**Product:** 40G QSFP+ to 4 × 10G SFP+ breakout active optical cable, 10 m long

**Who needs it and why**
- Data-centre teams who link one 40 Gb/s switch port to four 10 Gb/s servers.
- Technicians swap it in live racks. They carry no optical cleaning kit.

**Must fit (mm)**
- QSFP+ cage, SFF-8661: body 18.35 × 8.5, 52.4 from tip to shoulder. Stop face 4.2 from the tip, latch shoulders 29.6 behind it. The cage's heat sink sits on top.
- SFP+ cage, SFF-8432: body 13.55 × 8.55, 47.5 from tip to shoulder. Latch post underneath, 2.65 × 2.6 × 0.65.
- Host connectors, SFF-8436 and SFF-8431: edges 1.0 thick, 38 and 20 contacts at 0.8 pitch.

**Use**
- Each plug comes out by hand, without a tool. Release force is at most 30 N (QSFP+) and 12.5 N (SFP+).
- Neighbouring switch ports are full, so there is no finger room beside the QSFP+ plug.
- A latched plug withstands a 90 N pull on its cable.
- The cable can turn a right angle straight behind a plug.
- Nothing fixed to a plug reaches more than 100 mm behind its shoulder, so that rack doors close.
- The branch point passes through a 12 mm cable slot.
- At most 200 g without cable.

**Power and environment**
- 3.3 V from the host; at most 1.5 W in the QSFP+ plug and 1 W in each SFP+ plug.
- Plug case 0 to 70 °C, indoors, dry.
- The plugs must not spoil the host's radiated-emission limits.

**Volume and supply**
- 30,000 cables a year.
- We are an optical-interconnect maker with our own electronics, fibre and assembly lines. Outside suppliers do turning, moulding, machining, extrusion, sheet metal, casting, plating, springs and converted materials.

**Design reasoning**

**What the brief fixes**

The standards settle the outside of both plugs, so my freedom lies inside them and behind the cage. Three loads matter: 90 N on a cable with its plug latched, the hand pull on the release, and up to 1.5 W leaving a plug whose case may already be at 70 °C. I want the lasers below 85 °C, which leaves 15 K between laser and case.

The first choice is whether the fibre unplugs. A detachable optical connector would make the cable easier to route, but it exposes faces that need cleaning, and these technicians have no kit. I fix the fibre for good. Only the card edges are exposed, and the whole cable becomes the spare part.

**Ten shells per cable**

Each plug is two shells that meet at the top face of a 1.0 mm card. At 30,000 cables that is 300,000 shells a year. Milled at five minutes each, they would take 25,000 machine hours. Folded sheet is quick, but 0.8 mm of it holds little more than two M1.6 threads, and it cannot give me latch posts, spring pockets and cable seats in one piece. I choose zinc die casting, nickel plated. As solid zinc blocks the five plugs would weigh about 270 g, so the shells are cored to a 1.0 floor and a 0.8 roof. Rooms and channels open at the seam, along the die's pull.

In each plug one shell carries the working parts and the other is a lid, hooked at the front and held by two countersunk M1.6 screws at the nose. The screws engage 3.5 mm of thread in the QSFP+ plug and 2.7 mm in the SFP+ plug. The card lies between ledges 1.1 apart, with notches on keys to locate it.

**Letting go of two different cages**

The QSFP+ cage holds the plug by a flap on each side. A lever beside the plug has no finger room, so I use a tab that trails behind, 18.2 wide and thus inside the body's width. It pulls a slider of 0.4 stainless strip with an arm in each flank. Each arm has a 0.9 deep joggle with 30° ramps, and 2.5 mm of travel lifts the flap out. A lug on the slider's bridge stops in a pocket at both ends of travel, and further pull withdraws the plug. Two springs return it. At 0.86 N/mm each, squeezed 2.3 mm at rest and 4.8 mm at full stroke, the pair gives 4 to 8.3 N.

The SFP+ cage has a tongue that snaps over the post underneath. A rigid sliding wedge would have to stand proud of the underside all the time, and would meet the tongue on the way in. Instead, two tines of 0.25 spring strip lie inside the shell beside the post. When the slider is drawn back 2.5 mm, cams in the top shell press them down and they push the tongue off. I estimate a free lift of 1.2 mm, and at least 0.9 mm against the tongue, for a post 0.65 high. Bending a 9.35 mm tine by 1.3 mm stresses its root to about 3 × 190,000 × 0.25 × 1.3 / (2 × 9.35²) = 1,060 MPa. Only hard-rolled spring strip stands that, so the slider is 301.

Both sliders are blanked and formed on a multi-slide. The tabs are hard TPU moulded over them, keyed through holes in the steel.

**Light and heat**

In each plug a moulded PPSU lens block stands on the card over the dies. It turns the light through 45° faces into a bought MT or mini-MT ferrule. One side core forms its guide pins and fibre lenslets together, so they stay in line. A spring clip holds the ferrule on; glue would make a good optical engine scrap whenever a fibre end was bad.

Under the dies a silicone pad, 8 × 8 × 1.5, is squeezed to 1.25 against the bottom shell. With a 3 W/mK grade it passes heat at 1.25 / (3 × 63 mm²) = 6.6 K/W. In an SFP+ plug at 1 W that takes 6.6 K of the 15 K. In the QSFP+ plug it would drop 10 K at 1.5 W, and on the side away from the heat sink. So two strips, 3 × 10 and squeezed to 0.85, join the card to bosses in the top shell at 4.9 K/W for the pair. With the pad in parallel, the drop across the silicone falls to about 4 K.

**Holding the cable**

I take the pull on the aramid yarn. Gluing the jacket into the shell would leave the yarn to slip inside it. A brass ring grips the jacket and crimps the yarn to a zinc anchor, whose flat-sided flange is keyed in both shells and also takes twist. At the anchor's grooves, 3.3 across with a 2.05 bore, 90 N gives 90 / 5.25 = 17 MPa. Outside the slider's arms, the QSFP+ flaps have four faces of 1.2 × 0.68 to bear on, at 28 MPa if they fill them. The SFP+ post takes 90 / (2.65 × 0.65) = 52 MPa in bearing. If only the edge of the cage's sheet bears, about 0.25 thick, the two latches see 75 and 136 MPa. All stay under the 200 MPa or so at which die-cast zinc yields.

A nylon bush lines the anchor and backs the jacket under the crimp. The QSFP+ fibres are glued into theirs, with slack ahead of it. An SFP+ plug's two fibres slide, and I estimate they pull 3.5 N at full load against 6 N from the clip.

Slotted TPE boots spread the bend. A right angle over the slotted 22 mm of the QSFP+ boot has a 14 mm radius, and over the slotted 15 mm of the SFP+ boot 10 mm. I allow fibre no less than 7.5 mm.

At the branch, four 3 mm legs leave two by two. Two PC-ABS halves, 9.9 across, close round a disk that leads two fibres into each leg. Epoxy poured through a window locks the yarn and jackets, and a shrink sleeve covers it at 10.6.

Against radiation, each SFP+ plug wears a collar of 0.08 spring strip with 13 fingers that touch the cage. The QSFP+ plug has a conductive foam gasket at its fibre exit.

**Order of assembly**

1. Thread the loose pieces onto the cables, among them the SFP+ tabs with their sliders. Join and pot the fan-out, and shrink its sleeve.
2. Polish the ferrules and crimp the cable ends.
3. Glue the lenses to the cards, test them, then plug on and clip the ferrules.
4. Stick a pad in each bottom shell. Lay slider and springs into the carrying shell. The QSFP+ slider swings in at 35°.
5. Add strips and gasket to the QSFP+ top shell. In every plug, lay in card and anchor together, since their fibres tie them.
6. Hook on the lid and drive the screws. Slide on the SFP+ collars and push the boots home.
7. Test, label, coil and strap.

Cable, ferrules, screws, resin, sleeve and strap are bought.

**Check against the brief**

- **Cage fit:** met as drawn, at 18.35 × 8.5 and 13.55 × 8.55 at the widest. The shoulders, stop face, latch shoulders and latch post are also drawn to the brief's sizes; the plated castings are to be gauged. The SFP+ collar stands outside the body's size by intent.
- **Card edges:** 1.0 thick, met. Contacts and circuit are board-layout work, and live plugging is to be tested.
- **Release by hand:** met in layout, since both tabs are reached from behind. The force is to be tested. I estimate 7 to 8.5 N for SFP+. For QSFP+ the springs take 8.3 N of the 30 N, and the flaps add friction.
- **90 N pull:** the metal has margin; crimps and potting are to be tested.
- **Right-angle turn:** to be tested. Toward the plug's underside both boots are free, and the radii hold if they bend evenly. Sideways the QSFP+ boot meets the tab's deep roots after 3 to 4 mm, and upward the SFP+ boot meets its ring. I must ask the buyer whether a turn toward the underside is enough; if not, roots and ring must be reshaped to clear the boots.
- **Reach behind the shoulder:** met, against 100 mm: 87 mm for the QSFP+ tab at full stroke and 49 mm for the SFP+ ring.
- **Branch point:** met, 10.6 mm for a 12 mm slot.
- **Mass:** estimated at 100 to 170 g, to be weighed.
- **Power and temperature:** to be tested. I estimate typical draws of 0.9 W and 0.4 W. At full power I expect the lasers 11 K (QSFP+) and 13.5 K (SFP+) over the case, which leaves the SFP+ plug only 1.5 K in hand. That is thin for an estimate. A 5 W/mK pad would win 2.6 K there, and the grade must be settled before release.
- **Emissions:** to be tested.
- **Length:** 10 m, set when the cable is cut.

**Weak spots**

- The SFP+ ring is 19.5 wide, so in ports set closer than that the rings overlap and one rides on its neighbour. This stays open until the buyer gives the servers' port pitch; if it is smaller, the ring must be narrowed to suit.
- The tines work near the limit of their strip and need a cycle test. Before that, its temper must be chosen to bear 1,060 MPa at every release.
- Flap friction, about 3.4 N by estimate, opposes the QSFP+ return springs near full stroke, where 8.3 − 3.4 = 4.9 N is left to return the slider.
- Nothing is watertight, and one dead plug scraps the cable.

design.py (build123d, millimetres) builds the pieces and their assembly, and ends with product, the parts list, where each made piece names the folder of its shop programs. Its other words: bodies: what moves as one, the first standing still; joins: how the copies of a body hold; joints: a tree, each at 0 in the pose drawn; stops: copies that meet at the end of a range; followers: pushed along until they touch; springs: their two ends; cables: drawn only; order: each copy with the way it comes from, and how far; show: about six seconds of the product at work; in_place: wound, tied or threaded where it sits; limbs: a latch, tab or flap that bends as part of its piece; yearly: how many are made in a year; spec: the ratings, loads, sizes and flows of such a product; tools: tool points with their payload. Part 1 of 2:

FILE: design.py
"""40G QSFP+ to 4 x 10G SFP+ breakout active optical cable.

The pieces of a plug share its frame: x across, y from the tip toward the cable, z up from the module's underside.
Pairs of sizes are ranges, from and to.
"""
import math

from build123d import *


# Common to all five plugs
CARD_Z, CARD_T = 2.25, 1.0  # card's underside and thickness, SFF-8661 and SFF-8432
SEAM = CARD_Z + CARD_T  # the shells meet at the card's top face
CARD_SEAT = CARD_Z - 0.1  # the lower ledges leave room for the thickest card, and the thermal pad takes up the rest
AXIS = 5.2  # height of cable and fibres
FLOOR, WALL, PARTING = 1.0, 0.8, 0.6  # the dies part this far inside a shell's broad face
EDGE, DRAFT, CORE_DRAFT = 0.4, 0.5, 2  # radius of outside edges; draft outside and in the rooms
PLAY, SNUG, LAP = 0.1, 0.05, 0.4  # running and locating clearance; how far a feature runs into or past its neighbour
ROOM_CORNER, ROOM_FILLET = 0.55, 0.3
STROKE, RAMP, SLIDE = 2.5, 30, 0.15  # release travel, angle of the release ramps, a slider's play each way
KEY_Y, KEY_DEPTH, LEDGE_L, LEDGE_W = (14, 16), 0.9, 2, 1.4  # card keys and ledges
TRACK_GAP, CARD_RIM = 0.5, 0.8  # the shells touch a card only at its rims, clear of the tracks
SCREW_D, HEAD_D, HEAD_RIM, CROSS_W, CROSS_L, CLEAR_D = 1.6, 3.0, 0.2, 0.45, 1.8, 1.8  # ISO 7046 M1.6
CABLE_D, FIBRES_D, LABEL_T, LABEL_R = 3.0, 0.9, 0.1, 1.5
FLANGE_W, FLANGE_H, FLANGE_L, NECK_D, NECK_L = 8, 7.5, 1.8, 4.4, 1.2  # anchor
FLANGE_LEAN, FLANGE_DRAFT = 12, 1  # the flange's back leans, so that a hooked lid swings shut over it
SPIGOT_D, SPIGOT_L, ANCHOR_BORE, LIP_L = 3.6, 5.1, 2.0, 0.8
GRIP_Y, GRIP_W, GRIP_DEPTH = (2.2, 3.6), 0.6, 0.15  # grooves for the aramid yarn
RING_Y, RING_NECK, RING_BITE = (1.4, 7.6), 5.8, 0.15  # crimp ring, where it has closed on the jacket, and how deep
BUSH_D, BUSH_BORE, BUSH_Y = 1.9, 1.1, (-7.2, 8.3)  # lines the anchor and runs on into the jacket
BOOT_GRIP = 0.2  # a boot's bore lies this far inside the ring's radius
BOOT_TIP_D, BOOT_SLOT, BOOT_WEB = 4.3, 1.0, 1.4  # the tip has the thinnest wall that fills
TAB_BEND, HARD_BEND = 3, 4  # radius at the cranks of the pull tabs; bend radius of spring strip, in thicknesses
PAD_W, PAD_L, PAD_T, PAD_R = 8, 8, 1.5, 1  # thermal pad
LENS_L, LENS_H, LENS_WALL, MIRROR_Y = 8.5, 3.6, 1.1, -2.8
DIE_T, FOCUS, LENSLET_R, LENSLET_SAG = 0.5, 0.4, 0.23, 0.03  # dies, on their carriers, and fibre ends lie in the lenslets' focus
BEAM = AXIS - SEAM  # height of the light path over the card
PIN_D, PIN_L, FERRULE_L, FERRULE_H = 0.7, 1.4, 8, 2.5  # MT ferrules, IEC 61754-5 and -18
COLLAR_L, COLLAR_H, COLLAR_STEP = 2, 3, 0.3  # their rear flange
CLIP_T, CLIP_Z, CLIP_LEG, CLIP_LEAN = 0.25, 4.0, 2.8, 10  # ferrule clips
CLIP_FREE = 8  # degrees that each leg is bent further than it sits: 8 N on the MT ferrule, 6 N on the mini-MT
CATCH_W, CATCH_H, CATCH_L = 2.4, 0.8, 0.5  # the barb on a lens that the clip snaps over

# QSFP+ plug: body, stop and latch shoulders to SFF-8661, card edge to SFF-8436
Q_W, Q_H, Q_SHOULDER, Q_L = 18.35, 8.5, 52.4, 72
Q_NOSE_Z = (-1.2, 11.3)
Q_STOP, Q_STOP_W, Q_STOP_Z = 4.2, 16.4, 7.0
Q_LATCH = Q_STOP + 29.6
Q_GROOVE_X, Q_GROOVE_W, Q_GROOVE_Y, Q_GROOVE_T = -6.9, 2, 22.8, 0.15  # groove in the roof
Q_LEAD, Q_LEAD_L = 0.3, 2  # slopes that lead a lifted flap past the latch shoulders, and a pressed finger back into its slot
Q_MOUTH, Q_MOUTH_Z = 7.2, 5.4  # cut-out for the host's connector
Q_TONGUE_W, Q_TONGUE_Y, Q_TONGUE_T = 13.5, 2.6, 0.7
Q_CARD_W, Q_CARD_Y = 16.4, (Q_STOP - 2.5, 49.5)
Q_WAIST_W, Q_WAIST_Y = 13.8, 28.5  # the card narrows between the latch pockets
Q_LEDGES, Q_LENS_Y, Q_LENS_W = (31, 47), 30, 10
STRIP_X, STRIP_Y, STRIP_T, STRIP_SQUEEZE = (5.2, 8.2), (18, 28), 1, 0.15  # thermal strips between card and top shell
Q_HOOK_L, Q_TOE_L, Q_TOE_Z = 1.8, 1.0, 7.3  # front hooks
Q_SCREW_X, Q_SCREW_Y, Q_SCREW_L, Q_THREAD_L, Q_BOSS = 6.6, 58.2, 8, 4.4, 2.2
Q_LABEL_W, Q_LABEL_Y = 15.2, (13.3, 42.3)
Q_SHEET, Q_ARM_X, Q_DIP = 0.4, 8.9, 0.9  # slider: strip, middle of an arm, depth of its joggles
Q_ARM_Z, Q_FINGER_Z, Q_TAIL_Z = (1.5, 7.0), (2.7, 5.8), (2.3, 6.2)
Q_DIP_Y, Q_STEP_Y, Q_STEP_GAP = (Q_LATCH - PLAY, 39), 47, 0.8
Q_FINGER_Y = Q_LATCH - STROKE - 1.3  # the fingers' tips stay in their slots at full stroke
Q_BRIDGE_Y, Q_TAIL_Y, Q_KEYHOLE_Y, Q_KEYHOLE_D = (61, 69.3), (70.1, 77.5), 75, 2.2
Q_SPRING = dict(outer=2.2, wire=0.3, fitted=7.5, free=9.8, coils=12)  # the pair gives 4 N at rest and 8.3 N at full stroke
Q_SPRING_X, Q_SPRING_Z, Q_LIP_L, Q_PILOT_W, Q_PILOT_L = 6, 9.4, 1.3, 1.2, 4
Q_TAB_W, Q_TAB_Y, Q_RAIL_W, Q_RAIL_Z, Q_LOOP_Z, Q_CRANK_Y = 18.2, (72.3, 137), 2.3, (7.7, 9.5), (9.7, 11.5), (99, 111)
Q_ROOT_Y, Q_ROOT_Z, Q_KNEE_Z, Q_WEB_Y = 78.5, 1.3, 4.5, 94
Q_WINDOW_Y, Q_WINDOW_R, Q_EYE_Y, Q_EYE_W, Q_EYE_L = 114.5, 6.4, 125.7, 13.2, 16
Q_BOOT = dict(length=31, base_d=7.6, plain=6, rows=9, pitch=2.6)
Q_FERRULE, Q_FIBRES = dict(width=6.4, pins=4.6), (1.375, 1.125, 0.875, 0.625)  # the outer four of twelve fibres, each side
Q_CLIP = dict(width=7, fork=4.2)  # the fork clears the ribbon by 0.6 a side
Q_BOW = 1.2  # slack of the fibres between ferrule and bush, at a radius of 30
GASKET_W, GASKET_L, GASKET_T, GASKET_Y, GASKET_SQUEEZE = 8.5, 3, 2, 66.5, 0.6  # it bears on the bush, clear of the glass

# SFP+ plug: body, stop and latch post to SFF-8432, card edge to SFF-8431
S_W, S_H, S_SHOULDER, S_L = 13.55, 8.55, 47.5, 56
S_NOSE_W, S_NOSE_Z = 13.8, (-1.8, 10.55)
S_MOUTH, S_MOUTH_W, S_BROW_Z, S_SKIRT, S_CHAMFER = 10.4, 11.9, 6.2, 12, 1.1
S_STEP_Y, S_STEP = 4.3, 0.6
S_HEEL_Y, S_HEEL_Z = 13.3, 1.2  # the skirts' heels hook under the bottom shell
S_POST_W, S_POST_Y, S_POST_H = 2.65, (42.4, 45), 0.65
S_CARD_W, S_CARD_Y, S_BOARD_W = 9.2, (3.2, 33.7), 11.5
S_WALL_Y, S_FIBRE_WAY = (33.9, 34.9), 2  # a wall shields the card from the latch's openings
S_LEDGES, S_LENS_Y, S_LENS_W = (23, 32), 23, 7.6
S_SCREW_X, S_SCREW_Y, S_SCREW_L, S_THREAD_L = 5, 51.5, 10, 3.4
S_LABEL_W, S_LABEL_Y, S_PANEL_W, S_PANEL_Y = 11, (6, 36.5), 7.6, (17, 36.5)  # the sunk panel lies underneath
BAND_T, BAND_Y, BAND_GAP = 0.08, (37.4, 47.3), 7.2  # EMI collar; the gap underneath clears the latch
BARB_W, BARB_SLOT, BARB_Y, BARB_RISE = 1.5, 0.4, 39.6, 0.35  # its two barbs
FINGER_Y, FINGER_CREST, FINGER_RISE, FINGER_W, FINGER_PITCH = 42.9, 45.6, 0.22, 1.9, 2.5
FINGERS = (5, 3, 1)  # on the roof, on each side, and each side of the latch
S_SHEET, S_PLATE_W, S_PLATE_Y, S_STEM_W = 0.25, 6.3, (52, 59.3), 2.3  # slider
S_SPRING = dict(outer=1.6, wire=0.2, fitted=7, free=9, coils=14)  # the pair gives 1.5 N at rest and 3.3 N at full stroke
S_BAR_Y, S_JOGGLE_Y, S_LUG_Y, S_PILOT_W, S_PILOT_L = (35.7, 37.2), 37.8, 40.5, 1, 3.5
S_SPRING_X, S_BLOCK_Y = 4.8, 41.7
S_TINE_X, S_FOOT_Y, S_FOOT_Z, S_SKI, S_SKI_ANGLE = (1.5, S_PLATE_W / 2), 42.65, -0.05, 4.4, 42
S_GROOVE_Z = -0.3  # floor of the grooves in the nose, into which the tines bend
S_FOOT_X, S_ANKLE_Y = 2.5, 45.6  # the feet keep within the cage's tongue, 5.1 wide
S_CAM_Y, S_CAM_Z, S_CAM_BACK, S_PEG_W, S_PEG_Y = (42, 43), 0.5, 0.8, 2.4, (55.2, S_L)
S_HEAD_W, S_HEAD_Y, S_KEYHOLES, S_KEYHOLE_Y, S_KEYHOLE_D = 8.2, 57.5, (-2.3, 0, 2.3), 58, 1.2  # they key the tab to the slider
S_ROOT_W, S_ROOT_Y, S_ROOT_Z = 9.6, (56.3, 60), (0.4, 1.95)
S_TAB_Z, S_RISE_Y, S_ARM_W, S_BELLY_W, S_BELLY_Y = (9, 10.3), (62, 70.5), 1.5, 14, 69.5
S_RING_D, S_RING_Y, S_EYE_Y, S_EYE_W, S_EYE_L, S_ARCH_Y = 19.5, 84.5, 85.3, 15.5, 13.4, 75.2
S_BOOT = dict(length=36, base_d=6, plain=17.5, rows=7, pitch=2.4)
S_FERRULE, S_FIBRES, S_CLIP = dict(width=4.4, pins=2.6), (0.375,), dict(width=5, fork=2.2)
MARKER_D, MARKER_BORE, MARKER_L = 5, 2.8, 4.5  # it grips its leg

# Fan-out, along its own y from the trunk's end, and the strap
FAN_D, FAN_L, FAN_TIP_D, FAN_CONE, FAN_WALL = 9.9, 33, 6.4, 5.5, 1.0
FAN_RIB_D, DISK_Y, DISK_T, DISK_HOLE = 7.3, 22, 1.2, 1.2
FAN_POSTS, FAN_POST_X, FAN_POST_D, FAN_POST_H, FAN_BOSS_D = (8, 17.5), 3.3, 1.2, 1.3, 3
FAN_WINDOW_W, FAN_WINDOW_Y, FAN_TRUNK_Y, FAN_BITE = 3, (6.5, 31), 9, 0.1  # the mouth bites the legs' jackets
SLEEVE_T, SLEEVE_L, SLEEVE_STEP = 0.35, 58, 2
STRAP_W, STRAP_T, STRAP_BORE, STRAP_LAP = 10, 0.8, 9.4, 200


def mid(pair):
    return (pair[0] + pair[1]) / 2


def span(pair):
    return pair[1] - pair[0]


def about(centre, size):
    return centre - size / 2, centre + size / 2


def grown(pair, gap):
    return pair[0] - gap, pair[1] + gap


def run(rise, angle=RAMP):
    return rise / math.tan(math.radians(angle))


def plan(x, y):
    """A rectangle in the open sketch: x is a width about the middle, or a range that stands on both sides."""
    ranges = [x, (-x[1], -x[0])] if isinstance(x, tuple) else [about(0, x)]
    with Locations([(mid(r), mid(y)) for r in ranges]):
        Rectangle(span(ranges[0]), span(y))


def pad(x, y, z, draft=0, corner=0, edge=0, mode=Mode.ADD):
    """A block on that plan from z[0] to z[1]; draft narrows it, corner rounds its plan, edge its two far long edges."""
    way = math.copysign(1, span(z))
    root = Plane((0, 0, z[0]), (way, 0, 0), (0, 0, way))
    with BuildSketch(root) as base:
        plan(x, y)
        if corner:
            fillet(base.vertices(), corner)
    for block in extrude(base.sketch, abs(span(z)), mode=Mode.PRIVATE).solids():
        if draft:
            block = block.draft(block.faces().sort_by(Axis.Z)[1:-1], root, draft)
        if edge:
            rim = block.faces().sort_by(Axis.Z, reverse=way < 0)[-1].edges()
            block = block.fillet(edge, rim if corner else rim.filter_by(Axis.Y))
        add(block, mode=mode)


def pocket(x, y, z, draft=CORE_DRAFT, corner=0):
    pad(x, y, z, draft, corner, mode=Mode.SUBTRACT)


def room(width, y, floor):
    """A cored room in a shell, from the seam to its floor or roof."""
    pad(width, y, (SEAM, floor), CORE_DRAFT, ROOM_CORNER, ROOM_FILLET, Mode.SUBTRACT)


def wedge(near, far, mode=Mode.ADD):
    """A tapered block between two plans, each given as (x, y, z)."""
    plans = []
    for x, y, z in near, far:
        with BuildSketch(Plane.XY.offset(z)) as level:
            plan(x, y)
        plans.append(level.sketch.faces().sort_by(Axis.X))
    for pair in zip(*plans):
        loft(pair, ruled=True, mode=mode)


def side_view(points, x, mode=Mode.ADD):
    """A polygon of (y, z) points, extruded over the range x on both sides, or over a width."""
    with BuildSketch(Plane.YZ) as profile:
        Polygon(*points, align=None)
    for r in [x, (-x[1], -x[0])] if isinstance(x, tuple) else [about(0, x)]:
        extrude(profile.sketch.moved(Location((r[0], 0, 0))), span(r), dir=(1, 0, 0), mode=mode)


def strip(plane, points, thickness, radius):
    """The section of a bent strip from the corners of its middle line and its inside radius."""
    with BuildSketch(plane) as section:
        with BuildLine():
            FilletPolyline(*points, radius=radius + thickness / 2)
        trace(line_width=thickness)
    return section.sketch


def turned(points, mode=Mode.ADD, arc=360):
    """A polygon of (radius, y) points, revolved about y."""
    with BuildSketch() as section:
        Polygon(*points, align=None)
    revolve(section.sketch, Axis.Y, arc, mode=mode)


# Features that the shells share
def shell_blank(width, y, parting, face):
    """One length of a shell, widest at the die's parting."""
    pad(width, y, (parting, SEAM), DRAFT)
    pad(width, y, (parting, face), DRAFT, edge=EDGE)


def ledges(width, places, root, top):
    for y in places:
        pad((width / 2 - LEDGE_W, width / 2 + LAP), (y, y + LEDGE_L), (root, top), DRAFT)


def card_keys(width, root, top):
    pad((width / 2 - KEY_DEPTH, width / 2 + LAP), grown(KEY_Y, SNUG), (root, top), DRAFT, EDGE)


def flange_plan(rise, end=0, gap=0):
    """Width and y range of the anchor's flange, `rise` over or under its axis, for a neck that ends at y = end."""
    draft, back = run(rise, 90 - FLANGE_DRAFT) - gap, end - NECK_L
    return FLANGE_W - 2 * draft, (back - FLANGE_L + draft, back - run(rise, 90 - FLANGE_LEAN))


def anchor_seat(end, way):
    """Neck, fibre way and flange pocket in a top shell (way 1) or a bottom shell (-1), open to the seam."""
    wedge(*[(*flange_plan(way * (z - AXIS), end, SNUG), z) for z in (SEAM, AXIS + way * (FLANGE_H / 2 + SNUG))], Mode.SUBTRACT)
    with BuildSketch(Plane.XZ.offset(-end - 1)) as seat:
        with Locations((0, AXIS)):
            Circle(NECK_D / 2 + SNUG)
        if way > 0:
            Polygon((-NECK_D / 2 - SNUG, AXIS), (-NECK_D / 2 - 2 * PLAY, 0), (NECK_D / 2 + 2 * PLAY, 0), (NECK_D / 2 + SNUG, AXIS), align=None)
    extrude(seat.sketch, 1 + FLANGE_L + 2 * NECK_L, dir=(0, -1, 0), mode=Mode.SUBTRACT)


def screw_holes(x, y, face):
    """Cast clearance holes and countersinks, from the face through to the seam."""
    way = math.copysign(1, face - SEAM)
    with Locations(*[Plane((side * x, y, face - way * HEAD_RIM), z_dir=(0, 0, way)) for side in (1, -1)]):
        CounterSinkHole(CLEAR_D / 2, HEAD_D / 2, counter_sink_angle=90)
        Cone(CLEAR_D / 2 + PLAY, CLEAR_D / 2, abs(face - SEAM), align=(Align.CENTER, Align.CENTER, Align.MIN),
             rotation=(180, 0, 0), mode=Mode.SUBTRACT)


def tapped_holes(x, y, depth):
    with Locations(*[Plane((side * x, y, SEAM), z_dir=(0, 0, -math.copysign(1, depth))) for side in (1, -1)]):
        Hole(SCREW_D / 2, abs(depth))


def label_recess(width, y, face, way):
    pocket(width + 4 * PLAY, grown(y, 2 * PLAY), (face, face + way * LABEL_T), 0, LABEL_R)


# QSFP+ plug
Q_CHANNEL = Q_ARM_X - Q_SHEET / 2 - PLAY
Q_BRIDGE_Z = Q_NOSE_Z[1] - SNUG - Q_SHEET
Q_LUG_W, Q_LUG_Y = 2 * Q_SPRING_X + Q_SPRING["outer"], Q_BRIDGE_Y[0] - 2 * Q_SHEET
Q_LIP_Y, Q_ROOF = Q_LUG_Y + Q_LIP_L, Q_H - WALL
Q_RAMP_Y = (Q_DIP_Y[0] - run(Q_DIP), Q_DIP_Y[1] + run(Q_DIP))
Q_ARM_LINE = [(Q_ARM_X, Q_FINGER_Y), (Q_ARM_X, Q_RAMP_Y[0]), (Q_ARM_X - Q_DIP, Q_DIP_Y[0]), (Q_ARM_X - Q_DIP, Q_DIP_Y[1]),
              (Q_ARM_X, Q_RAMP_Y[1]), (Q_ARM_X, Q_TAIL_Y[0]), (Q_ARM_X - Q_DIP, Q_TAIL_Y[0] + run(Q_DIP)),
              (Q_ARM_X - Q_DIP, Q_TAIL_Y[1])]
Q_LEVEL = Q_BRIDGE_Z + Q_SHEET / 2
Q_BRIDGE_LINE = [(0, Q_LEVEL), (Q_ARM_X, Q_LEVEL), (Q_ARM_X, Q_ARM_Z[1])]
Q_LUG_LINE = [(mid(Q_BRIDGE_Y), Q_LEVEL), (Q_LUG_Y + Q_SHEET / 2, Q_LEVEL), (Q_LUG_Y + Q_SHEET / 2, Q_SPRING_Z), (Q_LIP_Y, Q_SPRING_Z)]
Q_NECK_W = 2 * (Q_SCREW_X - Q_BOSS)


def qsfp_rooms(floor, end, back):
    """Rooms for the card and, up to y = back, for the fibres between the screw bosses; channels and latch pockets outside."""
    room(Q_CARD_W + 2 * PLAY, (Q_MOUTH + FLOOR, Q_WAIST_Y + 2 * PLAY), floor)
    room(Q_WAIST_W + 2 * PLAY, (KEY_Y[1], Q_SCREW_Y - Q_BOSS), floor)
    room(Q_NECK_W, (Q_SHOULDER, back), floor)
    shallow, deep, step = (Q_CHANNEL, Q_W), (Q_CHANNEL - Q_DIP, Q_W), Q_RAMP_Y[0] - LAP
    for x, y, z in ((shallow, (Q_FINGER_Y - LAP, Q_L + 1), Q_FINGER_Z),
                    (deep, (step, Q_DIP_Y[1]), Q_FINGER_Z),
                    (deep, (Q_LATCH, Q_RAMP_Y[1] + STROKE + LAP), Q_ARM_Z),
                    (shallow, (Q_STEP_Y - Q_STEP_GAP, Q_L + 1), Q_ARM_Z),
                    (deep, (Q_TAIL_Y[0] - LAP, Q_L + 1), Q_ARM_Z)):
        pocket(x, y, (SEAM, grown(z, SLIDE)[end]), DRAFT)
    for (root, rim), y, z in ((Q_W / 2 - Q_LEAD, Q_W / 2), Q_LATCH, Q_ARM_Z), (about(Q_CHANNEL, 2 * Q_LEAD), step, Q_FINGER_Z):
        with BuildSketch(Plane.XY.offset(SEAM)) as lead:
            Polygon((rim, y - Q_LEAD_L), (rim, y + LAP), (root, y + LAP), (root, y), align=None)
            mirror(about=Plane.YZ)
        extrude(lead.sketch, grown(z, SLIDE)[end] - SEAM, dir=(0, 0, 1), mode=Mode.SUBTRACT)
    pocket(Q_CARD_W - 2 * CARD_RIM, (Q_MOUTH - 1, KEY_Y[0]), (SEAM, grown((CARD_Z, SEAM), TRACK_GAP)[end]))


def make_qsfp_bottom_shell():
    """The lid: two toes hook over the top shell at the front, two screws close the nose."""
    rib = about(GASKET_Y, LEDGE_L)
    with BuildPart() as shell:
        shell_blank(Q_W, (Q_MOUTH, Q_L), PARTING, 0)
        pad(Q_W, (Q_SHOULDER, Q_L), (PARTING, Q_NOSE_Z[0]), DRAFT, edge=EDGE)
        pad(Q_TONGUE_W, (Q_TONGUE_Y, Q_MOUTH + 1), (0, Q_TONGUE_T), corner=EDGE)
        qsfp_rooms(FLOOR, 0, rib[0])
        pocket(Q_CARD_W + 2 * PLAY, (0, KEY_Y[0]), (SEAM, CARD_SEAT))
        ledges(Q_WAIST_W, Q_LEDGES, FLOOR, CARD_SEAT)
        hook = (Q_CARD_W / 2 + PLAY, Q_W / 2 - SNUG)
        pad(hook, (Q_MOUTH - Q_TOE_L, Q_MOUTH + Q_HOOK_L), (SEAM, Q_H - PLAY), DRAFT)
        pocket(grown(hook, PLAY), (0, Q_MOUTH + PLAY), (0, Q_TOE_Z), DRAFT)
        anchor_seat(Q_L, -1)
        # Rib that squeezes the gasket, notched for the fibre bush
        pad(Q_NECK_W - 4 * PLAY, rib, (SEAM, Q_ROOF - GASKET_T + GASKET_SQUEEZE), CORE_DRAFT)
        pocket(BUSH_D + 3 * PLAY, grown(rib, 1), (Q_ROOF, AXIS - BUSH_D / 2 - SNUG))
        screw_holes(Q_SCREW_X, Q_SCREW_Y, Q_NOSE_Z[0])
        label_recess(Q_LABEL_W, Q_LABEL_Y, 0, 1)
    return shell.part

def make_qsfp_top_shell():
    """Carries the card, the anchor, the slider with its springs, the stop face and the threads."""
    with BuildPart() as shell:
        shell_blank(Q_W, (0, Q_L), Q_H - PARTING, Q_H)
        pad(Q_W, (Q_SHOULDER, Q_L), (Q_H - PARTING, Q_NOSE_Z[1]), DRAFT, edge=EDGE)
        qsfp_rooms(Q_ROOF, 1, GASKET_Y + GASKET_L / 2 + SLIDE)
        pocket(2 * Q_W, (-1, Q_MOUTH), (SEAM, Q_MOUTH_Z))
        pocket(Q_STOP_W, (-1, Q_MOUTH), (SEAM, Q_STOP_Z - WALL))
        pocket(Q_STOP_W, (-1, Q_STOP), (Q_H, Q_STOP_Z), 0)
        with BuildSketch(Plane.XY.offset(Q_H)):
            with Locations((Q_GROOVE_X, Q_GROOVE_Y / 2)):
                SlotOverall(Q_GROOVE_Y, Q_GROOVE_W, rotation=90)
        extrude(amount=-Q_GROOVE_T, mode=Mode.SUBTRACT)
        ledges(Q_WAIST_W, Q_LEDGES, Q_ROOF, SEAM)
        card_keys(Q_CARD_W, Q_ROOF, CARD_Z)
        pocket((Q_CARD_W / 2, Q_W), grown(KEY_Y, 1), (CARD_SEAT, SEAM), 0)
        # Bosses that take the heat from the thermal strips to the cooled face
        pad((STRIP_X[0], STRIP_X[1] + LAP), (STRIP_Y[0] - LAP, STRIP_Y[1] + 1), (Q_ROOF, SEAM + STRIP_T - STRIP_SQUEEZE), DRAFT)
        hook_x, hook_y = (Q_CARD_W / 2, Q_W), (Q_MOUTH - LAP, Q_MOUTH + Q_HOOK_L + Q_TOE_L + PLAY)
        pad((Q_CARD_W / 2 - FLOOR, Q_CARD_W / 2 + LAP), (Q_MOUTH + LAP, hook_y[1] + FLOOR), (Q_ROOF, SEAM), DRAFT)
        pocket(hook_x, hook_y, (SEAM, Q_H + 1), DRAFT)
        pocket(hook_x, (Q_MOUTH - Q_TOE_L - LAP, Q_MOUTH), (Q_H, Q_TOE_Z - SNUG), 0)
        # Rebate for the slider, which swings in from above; a pocket stops its lug at both ends, and one takes each spring
        rebate, bore = (Q_LUG_Y, Q_L + 1), Q_SPRING["outer"] + 2 * SLIDE
        pocket(2 * Q_W, rebate, (Q_NOSE_Z[1], Q_BRIDGE_Z - SLIDE), 0)
        for face in SEAM, Q_NOSE_Z[1]:
            pocket((Q_CHANNEL, Q_W), rebate, (face, Q_H - PARTING), DRAFT)
            pocket((Q_CHANNEL - Q_DIP, Q_W), (Q_TAIL_Y[0] - LAP, Q_L + 1), (face, Q_H - PARTING), DRAFT)
        pocket((Q_CHANNEL - LAP, Q_W), rebate, (Q_NOSE_Z[1], Q_BRIDGE_Z - LAP), 0)
        for x, length, depth in (Q_LUG_W + 2 * SLIDE, STROKE, Q_SHEET), (about(Q_SPRING_X, bore), Q_SPRING["fitted"], bore / 2):
            pocket(x, (Q_LUG_Y, Q_LIP_Y + length), (Q_BRIDGE_Z, Q_SPRING_Z - depth), DRAFT)
        anchor_seat(Q_L, 1)
        tapped_holes(Q_SCREW_X, Q_SCREW_Y, Q_THREAD_L)
    return shell.part


def make_qsfp_slider():
    """Two arms with release ramps under a bridge, whose lug carries the return springs on two pilots and takes the pull at the stop."""
    t = Q_SHEET
    with BuildPart() as slider:
        extrude(strip(Plane.XY.offset(Q_ARM_Z[0]), Q_ARM_LINE, t, t), span(Q_ARM_Z), dir=(0, 0, 1))
        for y, keep in ((0, Q_STEP_Y), Q_FINGER_Z), ((Q_BRIDGE_Y[1], Q_TAIL_Y[1] + 1), Q_TAIL_Z):
            pocket(2 * Q_W, y, (keep[0], 0), 0)
            pocket(2 * Q_W, y, (keep[1], Q_H), 0)
        chamfer(slider.edges().filter_by(Axis.X).group_by(Axis.Y)[0], EDGE)
        with Locations((0, Q_KEYHOLE_Y, mid(Q_TAIL_Z))):
            Cylinder(Q_KEYHOLE_D / 2, 2 * Q_W, rotation=(0, 90, 0), mode=Mode.SUBTRACT)
        extrude(strip(Plane.XZ.offset(-Q_BRIDGE_Y[0]), Q_BRIDGE_LINE, t, t), span(Q_BRIDGE_Y), dir=(0, 1, 0))
        extrude(strip(Plane.YZ, Q_LUG_LINE, t, t), Q_LUG_W / 2, dir=(1, 0, 0))
        mirror(about=Plane.YZ)
        pad(about(Q_SPRING_X, Q_PILOT_W), (Q_LIP_Y, Q_LIP_Y + Q_PILOT_L), about(Q_SPRING_Z, t))
    return slider.part


def tab_band(low, high, width):
    """Trims the open part to the band between two side-view lines of (y, z), and rounds its edges behind the root."""
    with BuildSketch(Plane.YZ) as band:
        Polygon(*low, *high[::-1], align=None)
        fillet(band.vertices().filter_by(lambda v: any(abs(v.X - y) < SNUG for y, z in low[1:-1] + high[1:-1])), TAB_BEND)
    return extrude(band.sketch, width, both=True, mode=Mode.INTERSECT)


def round_rims(part, behind):
    """Rounds the edges of a tab's upper and lower faces, from y = behind on."""
    walls = part.faces().filter_by(lambda f: abs(f.normal_at().Z) < 0.01 and f.center().Y > behind)
    fillet(walls.edges().filter_by(lambda e: abs(e.tangent_at(0.5).Z) < 0.99 and e.center().Y > behind), EDGE)


Q_TAB_LINES = [[(Q_TAB_Y[0], rail), (Q_CRANK_Y[0], rail), (Q_CRANK_Y[1], loop), (Q_TAB_Y[1] + 1, loop)]
               for rail, loop in zip(Q_RAIL_Z, Q_LOOP_Z)]


def make_qsfp_pull_tab():
    with BuildPart() as tab:
        with BuildSketch():
            plan(Q_TAB_W, (Q_TAB_Y[0], Q_TAB_Y[1] - Q_TAB_W / 2))
            with Locations((0, Q_TAB_Y[1] - Q_TAB_W / 2)):
                Circle(Q_TAB_W / 2)
            with Locations((0, Q_SHOULDER)):
                RectangleRounded(Q_TAB_W - 2 * Q_RAIL_W, 2 * (Q_WINDOW_Y - Q_SHOULDER), Q_WINDOW_R, mode=Mode.SUBTRACT)
            with Locations((0, Q_EYE_Y)):
                Ellipse(Q_EYE_W / 2, Q_EYE_L / 2, mode=Mode.SUBTRACT)
        extrude(amount=Q_LOOP_Z[1] + 1)
        tab_band(*Q_TAB_LINES, Q_TAB_W)
        round_rims(tab, Q_TAB_Y[0] + 1)
        pad((Q_TAB_W / 2 - Q_RAIL_W, Q_TAB_W / 2), (Q_TAB_Y[0], Q_WEB_Y), (mid(Q_RAIL_Z), Q_ROOT_Z), DRAFT)
        side_view([(Q_ROOT_Y, 0), (Q_WEB_Y + 1, 0), (Q_WEB_Y + 1, Q_RAIL_Z[0]), (Q_WEB_Y - 1, Q_RAIL_Z[0]),
                   (Q_ROOT_Y + 1, Q_KNEE_Z)], 2 * Q_W, Mode.SUBTRACT)
        add(make_qsfp_slider(), mode=Mode.SUBTRACT)
    return tab.part


# SFP+ plug
S_PLATE_Z = FLOOR + SNUG
S_LEVEL = S_PLATE_Z + S_SHEET / 2
S_TINE_LINE = [(S_PLATE_Y[0], S_LEVEL), (S_FOOT_Y + run(S_LEVEL - S_FOOT_Z), S_LEVEL), (S_FOOT_Y, S_FOOT_Z),
               (S_FOOT_Y - S_SKI * math.cos(math.radians(S_SKI_ANGLE)), S_FOOT_Z + S_SKI * math.sin(math.radians(S_SKI_ANGLE)))]
S_SPRING_Z, S_LUG_X = SEAM - PLAY - S_SPRING["outer"] / 2, about(S_SPRING_X, S_SPRING["outer"])
S_LUG_LINE = [(S_BAR_Y[1], S_LEVEL), (S_JOGGLE_Y, S_LEVEL), (S_JOGGLE_Y + run(S_SPRING_Z - S_LEVEL), S_SPRING_Z), (S_LUG_Y, S_SPRING_Z)]
BAND_X, BAND_Z, BAND_R = (S_W + BAND_T) / 2, grown((0, S_H), BAND_T / 2), HARD_BEND * BAND_T
BARB_X = (BAND_GAP / 2, BAND_GAP / 2 + BARB_W)
BARB_LINE = [(BARB_Y + 1, BAND_Z[0]), (BARB_Y, BAND_Z[0]), (BAND_Y[0], BAND_Z[0] + BARB_RISE)]
BAND_LINE = [(0, BAND_Z[1]), (BAND_X, BAND_Z[1]), (BAND_X, BAND_Z[0]), (BAND_GAP / 2, BAND_Z[0])]
FINGER_LINE = [(FINGER_Y, 0), (FINGER_Y + LAP, 0), (FINGER_CREST, FINGER_RISE), (BAND_Y[1], SNUG)]


def sfp_tray(start, parting, face, nose, floor):
    """Body and nose, with the card's room and, behind the wall, the slider's."""
    shell_blank(S_W, (start, S_SHOULDER + 1), parting, face)
    shell_blank(S_NOSE_W, (S_SHOULDER, S_L), parting, nose)
    for y in (S_SKIRT + LAP, S_WALL_Y[0]), (S_WALL_Y[1], S_BLOCK_Y):
        room(S_MOUTH_W - 2 * PLAY, y, floor)


def make_sfp_bottom_shell():
    """Carries the card, the anchor, the slider with its springs, the latch post and the threads."""
    channel = S_PLATE_W + 2 * PLAY
    with BuildPart() as shell:
        sfp_tray(S_SKIRT, PARTING, 0, S_NOSE_Z[0], FLOOR)
        shell_blank(S_MOUTH_W - PLAY, (S_MOUTH, S_SKIRT + LAP), PARTING, 0)
        pocket(2 * S_W, (0, S_HEEL_Y + PLAY), (SEAM, SEAM - TRACK_GAP), 0)
        pocket(S_CARD_W + 2 * PLAY, (0, KEY_Y[0]), (SEAM, CARD_SEAT))
        pocket(S_CARD_W - CARD_RIM, (0, KEY_Y[0]), (SEAM, CARD_Z - TRACK_GAP))
        pocket(channel + PLAY, (S_BLOCK_Y - 1, S_L + 1), (SEAM, FLOOR), 1)
        pocket(grown(S_LUG_X, PLAY), (S_BLOCK_Y - 1, S_LUG_Y + S_SPRING["fitted"]), (SEAM, 2 * S_SPRING_Z - SEAM), DRAFT)
        ledges(S_BOARD_W, (S_SKIRT, *S_LEDGES), FLOOR, CARD_SEAT)
        pocket((S_MOUTH_W / 2, S_W), (S_SKIRT - 1, S_HEEL_Y + 2 * PLAY), (0, S_HEEL_Z + SNUG), 0)
        card_keys(S_BOARD_W, FLOOR, SEAM)
        anchor_seat(S_L, -1)
        # Slots through which the tines swing out, and the peg that stops the slider and carries the anchor
        tines = grown(S_TINE_X, PLAY)
        pocket(tines, (S_TINE_LINE[-1][0] - 2 * PLAY, S_SHOULDER), (FLOOR, -1), 0)
        pocket(tines, (S_SHOULDER, S_PLATE_Y[0] + STROKE), (FLOOR, S_GROOVE_Z), 0)
        pocket((S_TINE_X[0], BARB_X[1] + BARB_SLOT / 2), (BAND_Y[0] - SNUG, BARB_Y), (0, BARB_RISE), 0)
        pad(S_PEG_W, S_PEG_Y, (FLOOR, AXIS - NECK_D / 2 - SNUG), FLANGE_DRAFT)
        # Latch post: its point leads in under the cage's tongue
        with BuildSketch(Plane.XY.offset(-S_POST_H)):
            Polygon((-LAP, S_POST_Y[0]), (LAP, S_POST_Y[0]), (S_POST_W / 2, S_POST_Y[1]), (-S_POST_W / 2, S_POST_Y[1]), align=None)
        extrude(amount=S_POST_H)
        side_view([(S_POST_Y[0], 0), (S_POST_Y[0], -S_POST_H), (S_POST_Y[0] + run(S_POST_H), -S_POST_H)],
                  S_POST_W, Mode.SUBTRACT)
        tapped_holes(S_SCREW_X, S_SCREW_Y, -S_THREAD_L)
        label_recess(S_PANEL_W, S_PANEL_Y, 0, 1)
    return shell.part


def make_sfp_top_shell():
    """The lid. Its skirts guard the card's edge, which is open underneath for the host's connector."""
    roof, flange = S_H - WALL, S_L - NECK_L - FLANGE_L
    with BuildPart() as shell:
        sfp_tray(0, S_H - PARTING, S_H, S_NOSE_Z[1], roof)
        pad(S_W - 2 * run(S_H - PARTING - SEAM, 90 - DRAFT), (SNUG, S_HEEL_Y), (SEAM, 0), DRAFT)
        pocket(2 * S_W, (S_SKIRT - PLAY, S_HEEL_Y + 1), (S_HEEL_Z, SEAM), 0)
        pocket(S_MOUTH_W + 2 * PLAY, (-1, S_HEEL_Y + 1), (0, SEAM), DRAFT)
        pocket(S_MOUTH_W - 2 * PLAY, (0, S_HEEL_Y), (SEAM, SEAM + TRACK_GAP))
        pocket(S_MOUTH_W + PLAY, (-1, S_MOUTH + LAP), (SEAM, S_BROW_Z), DRAFT)
        pocket(S_MOUTH_W, (FLOOR, S_MOUTH + LAP), (S_BROW_Z, roof - S_STEP))
        pocket(2 * S_W, (-1, S_STEP_Y), (S_H, S_H - S_STEP), 0)
        side_view([(-1, -1), (S_CHAMFER + 1, -1), (-1, S_CHAMFER + 1)], 2 * S_W, Mode.SUBTRACT)
        room(S_PLATE_W, (S_BLOCK_Y - 2, flange - WALL), roof)
        ledges(S_BOARD_W, (KEY_Y[0], *S_LEDGES), roof, SEAM)
        pocket(S_FIBRE_WAY, grown(S_WALL_Y, 1), (SEAM, AXIS + S_FIBRE_WAY / 2))
        # Cams that press the tines out
        cam_x, cam_r, root_y = grown(S_TINE_X, -PLAY), span(S_CAM_Y) / 2, (S_CAM_Y[0] - PLAY, S_CAM_Y[1] + S_CAM_BACK)
        pad((S_TINE_X[0] - PLAY, S_TINE_X[1] + LAP), grown(root_y, PLAY), (roof, SEAM), DRAFT)
        wedge((S_TINE_X, root_y, SEAM), (cam_x, S_CAM_Y, S_CAM_Z + cam_r))
        with Locations(*[(side * mid(cam_x), mid(S_CAM_Y), S_CAM_Z + cam_r) for side in (1, -1)]):
            Cylinder(cam_r, span(cam_x), rotation=(0, 90, 0))
        anchor_seat(S_L, 1)
        screw_holes(S_SCREW_X, S_SCREW_Y, S_NOSE_Z[1])
        label_recess(S_LABEL_W, S_LABEL_Y, S_H, -1)
    return shell.part


def make_sfp_slider():
    """A plate with two springy tines, and a stem whose lugs carry the springs on pilots. The anchor keeps it down"""
    t = S_SHEET
    with BuildPart() as slider:
        with BuildSketch(Plane.XY.offset(S_PLATE_Z)):
            plan(S_PLATE_W, S_PLATE_Y)
            plan(S_STEM_W, (S_BAR_Y[1], S_PLATE_Y[0]))
            plan(2 * S_LUG_X[1], S_BAR_Y)
            plan(S_HEAD_W, (S_HEAD_Y, S_PLATE_Y[1]))
            with Locations((0, mid(S_PEG_Y) - STROKE / 2)):
                Rectangle(S_PEG_W + 2 * PLAY, span(S_PEG_Y) + STROKE, mode=Mode.SUBTRACT)
            with Locations(*[(x, S_KEYHOLE_Y) for x in S_KEYHOLES]):
                Circle(S_KEYHOLE_D / 2, mode=Mode.SUBTRACT)
        extrude(amount=t)
        for line, x in (S_TINE_LINE, S_TINE_X), (S_LUG_LINE, S_LUG_X):
            for side in 1, -1:
                extrude(strip(Plane.YZ.offset(side * mid(x)), line, t, HARD_BEND * t), span(x) / 2, both=True)
        pocket((S_FOOT_X, S_TINE_X[1] + PLAY), (S_BAR_Y[1], S_ANKLE_Y), (-1, SEAM), 0)
        pad(about(S_SPRING_X, S_PILOT_W), (S_LUG_Y, S_LUG_Y + S_PILOT_L), about(S_SPRING_Z, t))
    return slider.part


S_TAB_LINES = [[(S_ROOT_Y[0] - 1, root), (S_RISE_Y[0] - ahead, root), (S_RISE_Y[1] - ahead, ring), (S_RING_Y + S_RING_D, ring)]
               for root, ring, ahead in zip(S_ROOT_Z, S_TAB_Z, (0, 1))]


def make_sfp_pull_tab():
    root, belly = S_ROOT_W / 2, S_BELLY_W / 2
    with BuildPart() as tab:
        with BuildSketch() as outline:
            with BuildLine():
                Polyline((root, S_ROOT_Y[1]), (root, S_ROOT_Y[0]), (0, S_ROOT_Y[0]), (0, S_RING_Y), (belly, S_RING_Y), (belly, S_BELLY_Y))
                TangentArc((belly, S_BELLY_Y), (root, S_ROOT_Y[1]), tangent=(0, -1))
            make_face()
            mirror(about=Plane.YZ)
            with Locations((0, S_RING_Y)):
                Circle(S_RING_D / 2)
            fillet(outline.vertices().filter_by_position(Axis.Y, S_ARCH_Y, S_RING_Y - 1), 2 * S_ARM_W)
            with Locations((0, S_EYE_Y)):
                Ellipse(S_EYE_W / 2, S_EYE_L / 2, mode=Mode.SUBTRACT)
            with BuildLine():
                inner, foot = belly - S_ARM_W, (root - S_ARM_W, S_ROOT_Y[1])
                for side in 1, -1:
                    TangentArc((side * inner, S_BELLY_Y), (side * foot[0], foot[1]), tangent=(0, -1))
                ThreePointArc((inner, S_BELLY_Y), (0, S_ARCH_Y), (-inner, S_BELLY_Y))
                Line(foot, (-foot[0], foot[1]))
            make_face(mode=Mode.SUBTRACT)
            fillet(outline.vertices().filter_by(lambda v: v.Y < S_RISE_Y[0] and abs(v.X) > 1), S_ARM_W / 2)
        extrude(amount=S_TAB_Z[1] + 1)
        tab_band(*S_TAB_LINES, S_RING_D)
        round_rims(tab, S_ROOT_Y[0] - 1)
        add(make_sfp_slider(), mode=Mode.SUBTRACT)
    return tab.part

def make_emi_spring_collar():
    """Slides on from the tip until its barbs drop in; the fingers ground the shells to the cage."""
    rows = ((0, BAND_Z[1]), (0, 1)), ((BAND_X, S_H / 2), (1, 0)), (((BAND_GAP + FINGER_PITCH) / 2, BAND_Z[0]), (0, -1))
    with BuildPart() as collar:
        extrude(strip(Plane.XZ.offset(-BAND_Y[0]), BAND_LINE, BAND_T, BAND_R), FINGER_Y - BAND_Y[0], dir=(0, 1, 0))
        pocket((0.5, BARB_X[1] + BARB_SLOT), (0, BARB_LINE[0][0]), (-1, 1), 0)
        extrude(strip(Plane.YZ.offset(mid(BARB_X)), BARB_LINE, BAND_T, BAND_R), BARB_W / 2, both=True)
        for ((x, z), (out_x, out_z)), count in zip(rows, FINGERS):
            face = Plane((x, 0, z), x_dir=(0, 1, 0), z_dir=(out_z, 0, -out_x))
            for k in range(count):
                finger = strip(face.offset((k - (count - 1) / 2) * FINGER_PITCH), FINGER_LINE, BAND_T, BAND_R)
                extrude(finger, FINGER_W / 2, both=True)
        mirror(about=Plane.YZ)
    return collar.part


# Cards and optics
def card_outline(front, back, step, y):
    """Corners of a card that is `front` wide up to `step` and `back` wide behind it, with a key notch in each side."""
    keyed = max(front, back) / 2
    notch = grown(KEY_Y, PLAY)
    key = [(keyed, notch[0]), (keyed - KEY_DEPTH - PLAY, notch[0]), (keyed - KEY_DEPTH - PLAY, notch[1]), (keyed, notch[1])]
    shoulder = [(front / 2, step), (back / 2, step)]
    right = [(front / 2, y[0]), *(key + shoulder if step > KEY_Y[1] else shoulder + key), (back / 2, y[1])]
    return right + [(-x, v) for x, v in right[::-1]]


Q_CARD = card_outline(Q_CARD_W, Q_WAIST_W, Q_WAIST_Y, Q_CARD_Y)
S_CARD = card_outline(S_CARD_W, S_BOARD_W, S_SKIRT + 2 * LAP, S_CARD_Y)


def card(outline):
    with BuildPart() as board:
        with BuildSketch() as shape:
            Polygon(*outline, align=None)
            fillet(shape.vertices(), EDGE)
        extrude(amount=CARD_T)
    return board.part


def make_qsfp_board():
    return card(Q_CARD)


def make_sfp_board():
    return card(S_CARD)


def lens(width, pins, fibres):
    """Stands on the card over the dies. For each fibre, one lenslet makes the light parallel, the 45 degree face turns it,
    and a second lenslet focuses it on the ferrule's face at y = 0. It is aligned by measured light before its glue is cured"""
    ceiling, inset = DIE_T + FOCUS, LENSLET_R - LENSLET_SAG
    low, foot = ceiling + LENS_WALL + PLAY, BEAM - LENSLET_R
    with BuildPart() as block:
        for z in 0, LENS_H:
            pad(width, (-LENS_L, 0), (BEAM, z))
        pocket(width - 2 * LENS_WALL, (LENS_WALL - LENS_L, MIRROR_Y + LENS_WALL), (0, ceiling))
        side_view([(LENS_WALL - LENS_L, LENS_H), (LENS_WALL + PLAY - LENS_L, low), (MIRROR_Y - BEAM + 2 * foot - low, low),
                   (MIRROR_Y - BEAM + foot, foot), (MIRROR_Y - BEAM + LENS_H, LENS_H)], width - 2 * LENS_WALL, Mode.SUBTRACT)
        pocket(pins - PIN_D - LAP, (-FOCUS, 1), about(BEAM, 2 * FOCUS), 0)
        with Locations(*[(side * x, y, z) for x in fibres for side in (1, -1) for y, z in ((MIRROR_Y, ceiling + inset), (-FOCUS - inset, BEAM))]):
            Sphere(LENSLET_R)
        with BuildSketch(Plane.XZ):
            with Locations((pins / 2, BEAM), (-pins / 2, BEAM)):
                Circle(PIN_D / 2)
        extrude(amount=-PIN_L)
        chamfer(block.edges().group_by(Axis.Y)[-1], PLAY)
        side_view([(-LENS_L, BEAM), (-LENS_L - CATCH_L, BEAM), (-LENS_L, BEAM + CATCH_H)], CATCH_W)
    return block.part


def make_qsfp_lens():
    return lens(Q_LENS_W, Q_FERRULE["pins"], Q_FIBRES)


def make_sfp_lens():
    return lens(S_LENS_W, S_FERRULE["pins"], S_FIBRES)


def ferrule(width, pins):
    with BuildPart() as block:
        pad(width, (0, FERRULE_L), about(0, FERRULE_H))
        pad(width + 2 * COLLAR_STEP, (FERRULE_L - COLLAR_L, FERRULE_L), about(0, COLLAR_H))
        with Locations(Plane.XZ.offset(-FERRULE_L)), Locations((pins / 2, 0), (-pins / 2, 0)):
            Hole(PIN_D / 2, FERRULE_L + 1)
    return block.part


def make_mt_ferrule():
    return ferrule(**Q_FERRULE)


def make_mini_ferrule():
    return ferrule(**S_FERRULE)


CLIP_TIP, CLIP_LEVEL = grown((-LENS_L, FERRULE_L), CLIP_T / 2), CLIP_Z + CLIP_T / 2
CLIP_BACK = grown(CLIP_TIP, run(CLIP_LEG, 90 - CLIP_LEAN))
CLIP_LINE = [(CLIP_TIP[0], CLIP_LEVEL - CLIP_LEG), (CLIP_BACK[0], CLIP_LEVEL), (CLIP_BACK[1], CLIP_LEVEL), (CLIP_TIP[1], CLIP_LEVEL - CLIP_LEG)]
CLIP_WINDOW_W, CLIP_WINDOW_Z = CATCH_W + 2 * PLAY, (BEAM - PLAY, BEAM + CATCH_H / 2 + PLAY)


def clip(width, fork):
    """Presses the ferrule onto the lens. Its window centres it on the barb, and the rear leg is forked round the fibres"""
    with BuildPart() as spring:
        extrude(strip(Plane.YZ, CLIP_LINE, CLIP_T, HARD_BEND * CLIP_T), width / 2, both=True)
        pocket(fork, (CLIP_TIP[1] - 1, CLIP_BACK[1] + 1), (0, CLIP_Z + 1), 0)
        pocket(CLIP_WINDOW_W, about(CLIP_TIP[0], 2), CLIP_WINDOW_Z, 0)
    return spring.part


def make_ferrule_clip():
    return clip(**Q_CLIP)


def make_sfp_ferrule_clip():
    return clip(**S_CLIP)


# Strain relief, along y from the rear face of a nose
ANCHOR_L = NECK_L + FLANGE_L + SPIGOT_L
ANCHOR_WAY = [(ANCHOR_BORE / 2 + run(ANCHOR_L, 90 - DRAFT), SPIGOT_L - ANCHOR_L), (ANCHOR_BORE / 2, SPIGOT_L)]


def make_anchor():
    """Its flange is keyed in both shells. The boot's lip lies before the collar; the crimp ring butts on it and holds the yarn"""
    neck, spigot, root, start = NECK_D / 2, SPIGOT_D / 2, SPIGOT_D / 2 - GRIP_DEPTH, -NECK_L - FLANGE_L / 2
    with BuildPart() as anchor:
        for way in 1, -1:
            wedge(*[(*flange_plan(rise), way * rise) for rise in (0, FLANGE_H / 2)])
        turned([(0, start), (neck, start), (neck, RING_Y[0]), (spigot, RING_Y[0]), (spigot, SPIGOT_L - GRIP_DEPTH), (root, SPIGOT_L), (0, SPIGOT_L)])
        for floor, y, width in (spigot, 0, LIP_L), *[(root, y, GRIP_W) for y in GRIP_Y]:
            turned([(floor, y), (NECK_D, y), (NECK_D, y + width), (floor, y + width)], Mode.SUBTRACT)
        turned([*ANCHOR_WAY, (0, SPIGOT_L), (0, SPIGOT_L - ANCHOR_L)], Mode.SUBTRACT)
    return anchor.part


def tube(outer, inner, length):
    with BuildPart() as piece:
        with BuildSketch():
            Circle(outer / 2)
            Circle(inner / 2, mode=Mode.SUBTRACT)
        extrude(amount=length)
    return piece.part


def make_crimp_ring():
    """As crimped: on the yarn over the spigot, and on the jacket behind it"""
    wall, jacket = (NECK_D - SPIGOT_D) / 2, CABLE_D / 2 - RING_BITE
    bore = [(SPIGOT_D / 2, RING_Y[0]), (SPIGOT_D / 2, SPIGOT_L), (jacket, RING_NECK), (jacket, RING_Y[1])]
    with BuildPart() as ring:
        turned([*bore, *[(r + wall, y) for r, y in bore[::-1]]])
    return ring.part


def make_fibre_bush():
    """Keeps the glass off the anchor's edges, and backs the jacket under the crimp"""
    return tube(BUSH_D, BUSH_BORE, span(BUSH_Y))


def make_marker():
    return tube(MARKER_D, MARKER_BORE, MARKER_L)


def coil(outer, wire, fitted, **winding):
    return tube(outer, outer - 2 * wire, fitted)


def make_return_spring():
    return coil(**S_SPRING)


def make_qsfp_return_spring():
    return coil(**Q_SPRING)


def boot_bore(length):
    """The boot's bore as (radius, y): a lip catches before the anchor's collar, then it grips the ring and narrows onto the cable."""
    lip, grip, catch = SPIGOT_D / 2 - SNUG, NECK_D / 2 - BOOT_GRIP, LIP_L - PLAY
    return [(lip, 0), (lip, catch), (grip, catch), (grip, RING_NECK), (SPIGOT_D / 2, RING_Y[1] + 1), (CABLE_D / 2, length)]


def boot(length, base_d, plain, rows, pitch):
    with BuildPart() as sleeve:
        turned([(base_d / 2, 0), (base_d / 2, plain), (BOOT_TIP_D / 2, length), *boot_bore(length)[::-1]])
        for row in range(rows):  # pairs of slots, each a quarter turn from the last
            with Locations(Location((0, plain + BOOT_SLOT + (row + 0.5) * pitch - pitch / 3, 0), (0, 90 * row, 0))):
                with Locations((0, 0, (base_d + BOOT_WEB) / 2), (0, 0, -(base_d + BOOT_WEB) / 2)):
                    Box(2 * base_d, BOOT_SLOT, base_d, mode=Mode.SUBTRACT)
    return sleeve.part


def make_qsfp_boot():
    return boot(**Q_BOOT)


def make_sfp_boot():
    return boot(**S_BOOT)


# Die-cut pieces and screws
def patch(width, length, thickness, corner):
    with BuildPart() as piece:
        pad(width, about(0, length), (0, thickness), corner=corner)
    return piece.part


def make_qsfp_label():
    return patch(Q_LABEL_W, span(Q_LABEL_Y), LABEL_T, LABEL_R)


def make_sfp_label():
    return patch(S_LABEL_W, span(S_LABEL_Y), LABEL_T, LABEL_R)


def make_thermal_pad():
    return patch(PAD_W, PAD_L, PAD_T, PAD_R)


def make_thermal_strip():
    return patch(span(STRIP_X), span(STRIP_Y), STRIP_T, PAD_R)


def make_emi_gasket():
    return patch(GASKET_W, GASKET_L, GASKET_T, PAD_R)


def make_screw(length):
    cone = (HEAD_D - SCREW_D) / 2
    with BuildPart() as screw:
        with BuildSketch(Plane.XZ):
            Polygon((0, 0), (HEAD_D / 2, 0), (HEAD_D / 2, -HEAD_RIM), (SCREW_D / 2, -HEAD_RIM - cone), (SCREW_D / 2, -length), (0, -length), align=None)
        revolve()
        for turn in 0, 90:
            with BuildSketch(Plane.XZ.rotated((0, 0, turn))):
                Polygon((-CROSS_L / 2, 0), (0, -CROSS_L / 2), (CROSS_L / 2, 0), align=None)
            extrude(amount=CROSS_W / 2, both=True, mode=Mode.SUBTRACT)
    return screw.part


# Fan-out and strap
FAN_BORE = FAN_D - 2 * FAN_WALL
FAN_SKIN = [(FAN_TIP_D / 2, 0), (FAN_D / 2, FAN_CONE), (FAN_D / 2, FAN_L)]
FAN_GROOVE, FAN_MOUTH_Y = (DISK_Y, DISK_Y + DISK_T + SLIDE), FAN_L - FAN_WALL
FAN_RIBS = [[(FAN_BORE / 2, a), (FAN_RIB_D / 2, a), (FAN_RIB_D / 2, a + FAN_WALL), (FAN_BORE / 2, a + FAN_WALL)]
            for a in (FAN_GROOVE[0] - FAN_WALL, FAN_GROOVE[1])]
FAN_ROOM = [(CABLE_D / 2, FAN_WALL), (FAN_TIP_D / 2 - FAN_WALL + LAP / 2, FAN_WALL), (FAN_BORE / 2, FAN_CONE + LAP / 2),
            *FAN_RIBS[0], *FAN_RIBS[1], (FAN_BORE / 2, FAN_MOUTH_Y), (0, FAN_MOUTH_Y)]
LEGS = [(x * CABLE_D / 2, z * CABLE_D / 2) for x, z in ((1, -1), (1, 1), (-1, -1), (-1, 1))]


def leg_way():
    """The room of the four jackets, from the disk out through the mouth."""
    with BuildSketch(Plane.XZ.offset(-FAN_GROOVE[1])) as bundle:
        RectangleRounded(2 * (CABLE_D - FAN_BITE), 2 * (CABLE_D - FAN_BITE), CABLE_D / 2 - FAN_BITE)
    extrude(bundle.sketch, FAN_L, dir=(0, 1, 0), mode=Mode.SUBTRACT)


def make_fan_out_half():
    """Its lips close on the jackets, and its posts enter the cover's holes"""
    with BuildPart() as half:
        turned([*FAN_SKIN[::-1], (CABLE_D / 2, 0), *FAN_ROOM, (0, FAN_L)], arc=180)
        leg_way()
        for y in FAN_POSTS:
            pad((FAN_POST_X - FAN_BOSS_D / 2, FAN_D), about(y, FAN_BOSS_D), (0, -FAN_D / 2), -DRAFT)
        turned([(0, 0), *FAN_SKIN, (0, FAN_L)], Mode.INTERSECT)
        with Locations(*[(FAN_POST_X, y) for y in FAN_POSTS]):
            Cylinder(FAN_POST_D / 2, 2 * FAN_POST_H)
        with Locations(*[(-FAN_POST_X, y) for y in FAN_POSTS]):
            Hole((FAN_POST_D + SLIDE) / 2, FAN_POST_H + SLIDE)
    return half.part


def make_fan_out_cover():
    """The upper half. Resin is poured through its window on both sides of the disk, and the air leaves the same way"""
    with BuildPart() as cover:
        add(make_fan_out_half())
        pocket(FAN_WINDOW_W, FAN_WINDOW_Y, (-FAN_D / 2, 0), DRAFT, PAD_R)
    return cover.part


def make_fan_out_disk():
    """The legs' jackets butt on it, and each hole leads two fibres and their yarn into one leg"""
    with BuildPart() as disk:
        with BuildSketch():
            Circle(FAN_BORE / 2 - PLAY)
            with Locations(LEGS):
                Circle(DISK_HOLE / 2, mode=Mode.SUBTRACT)
        extrude(amount=DISK_T)
    return disk.part
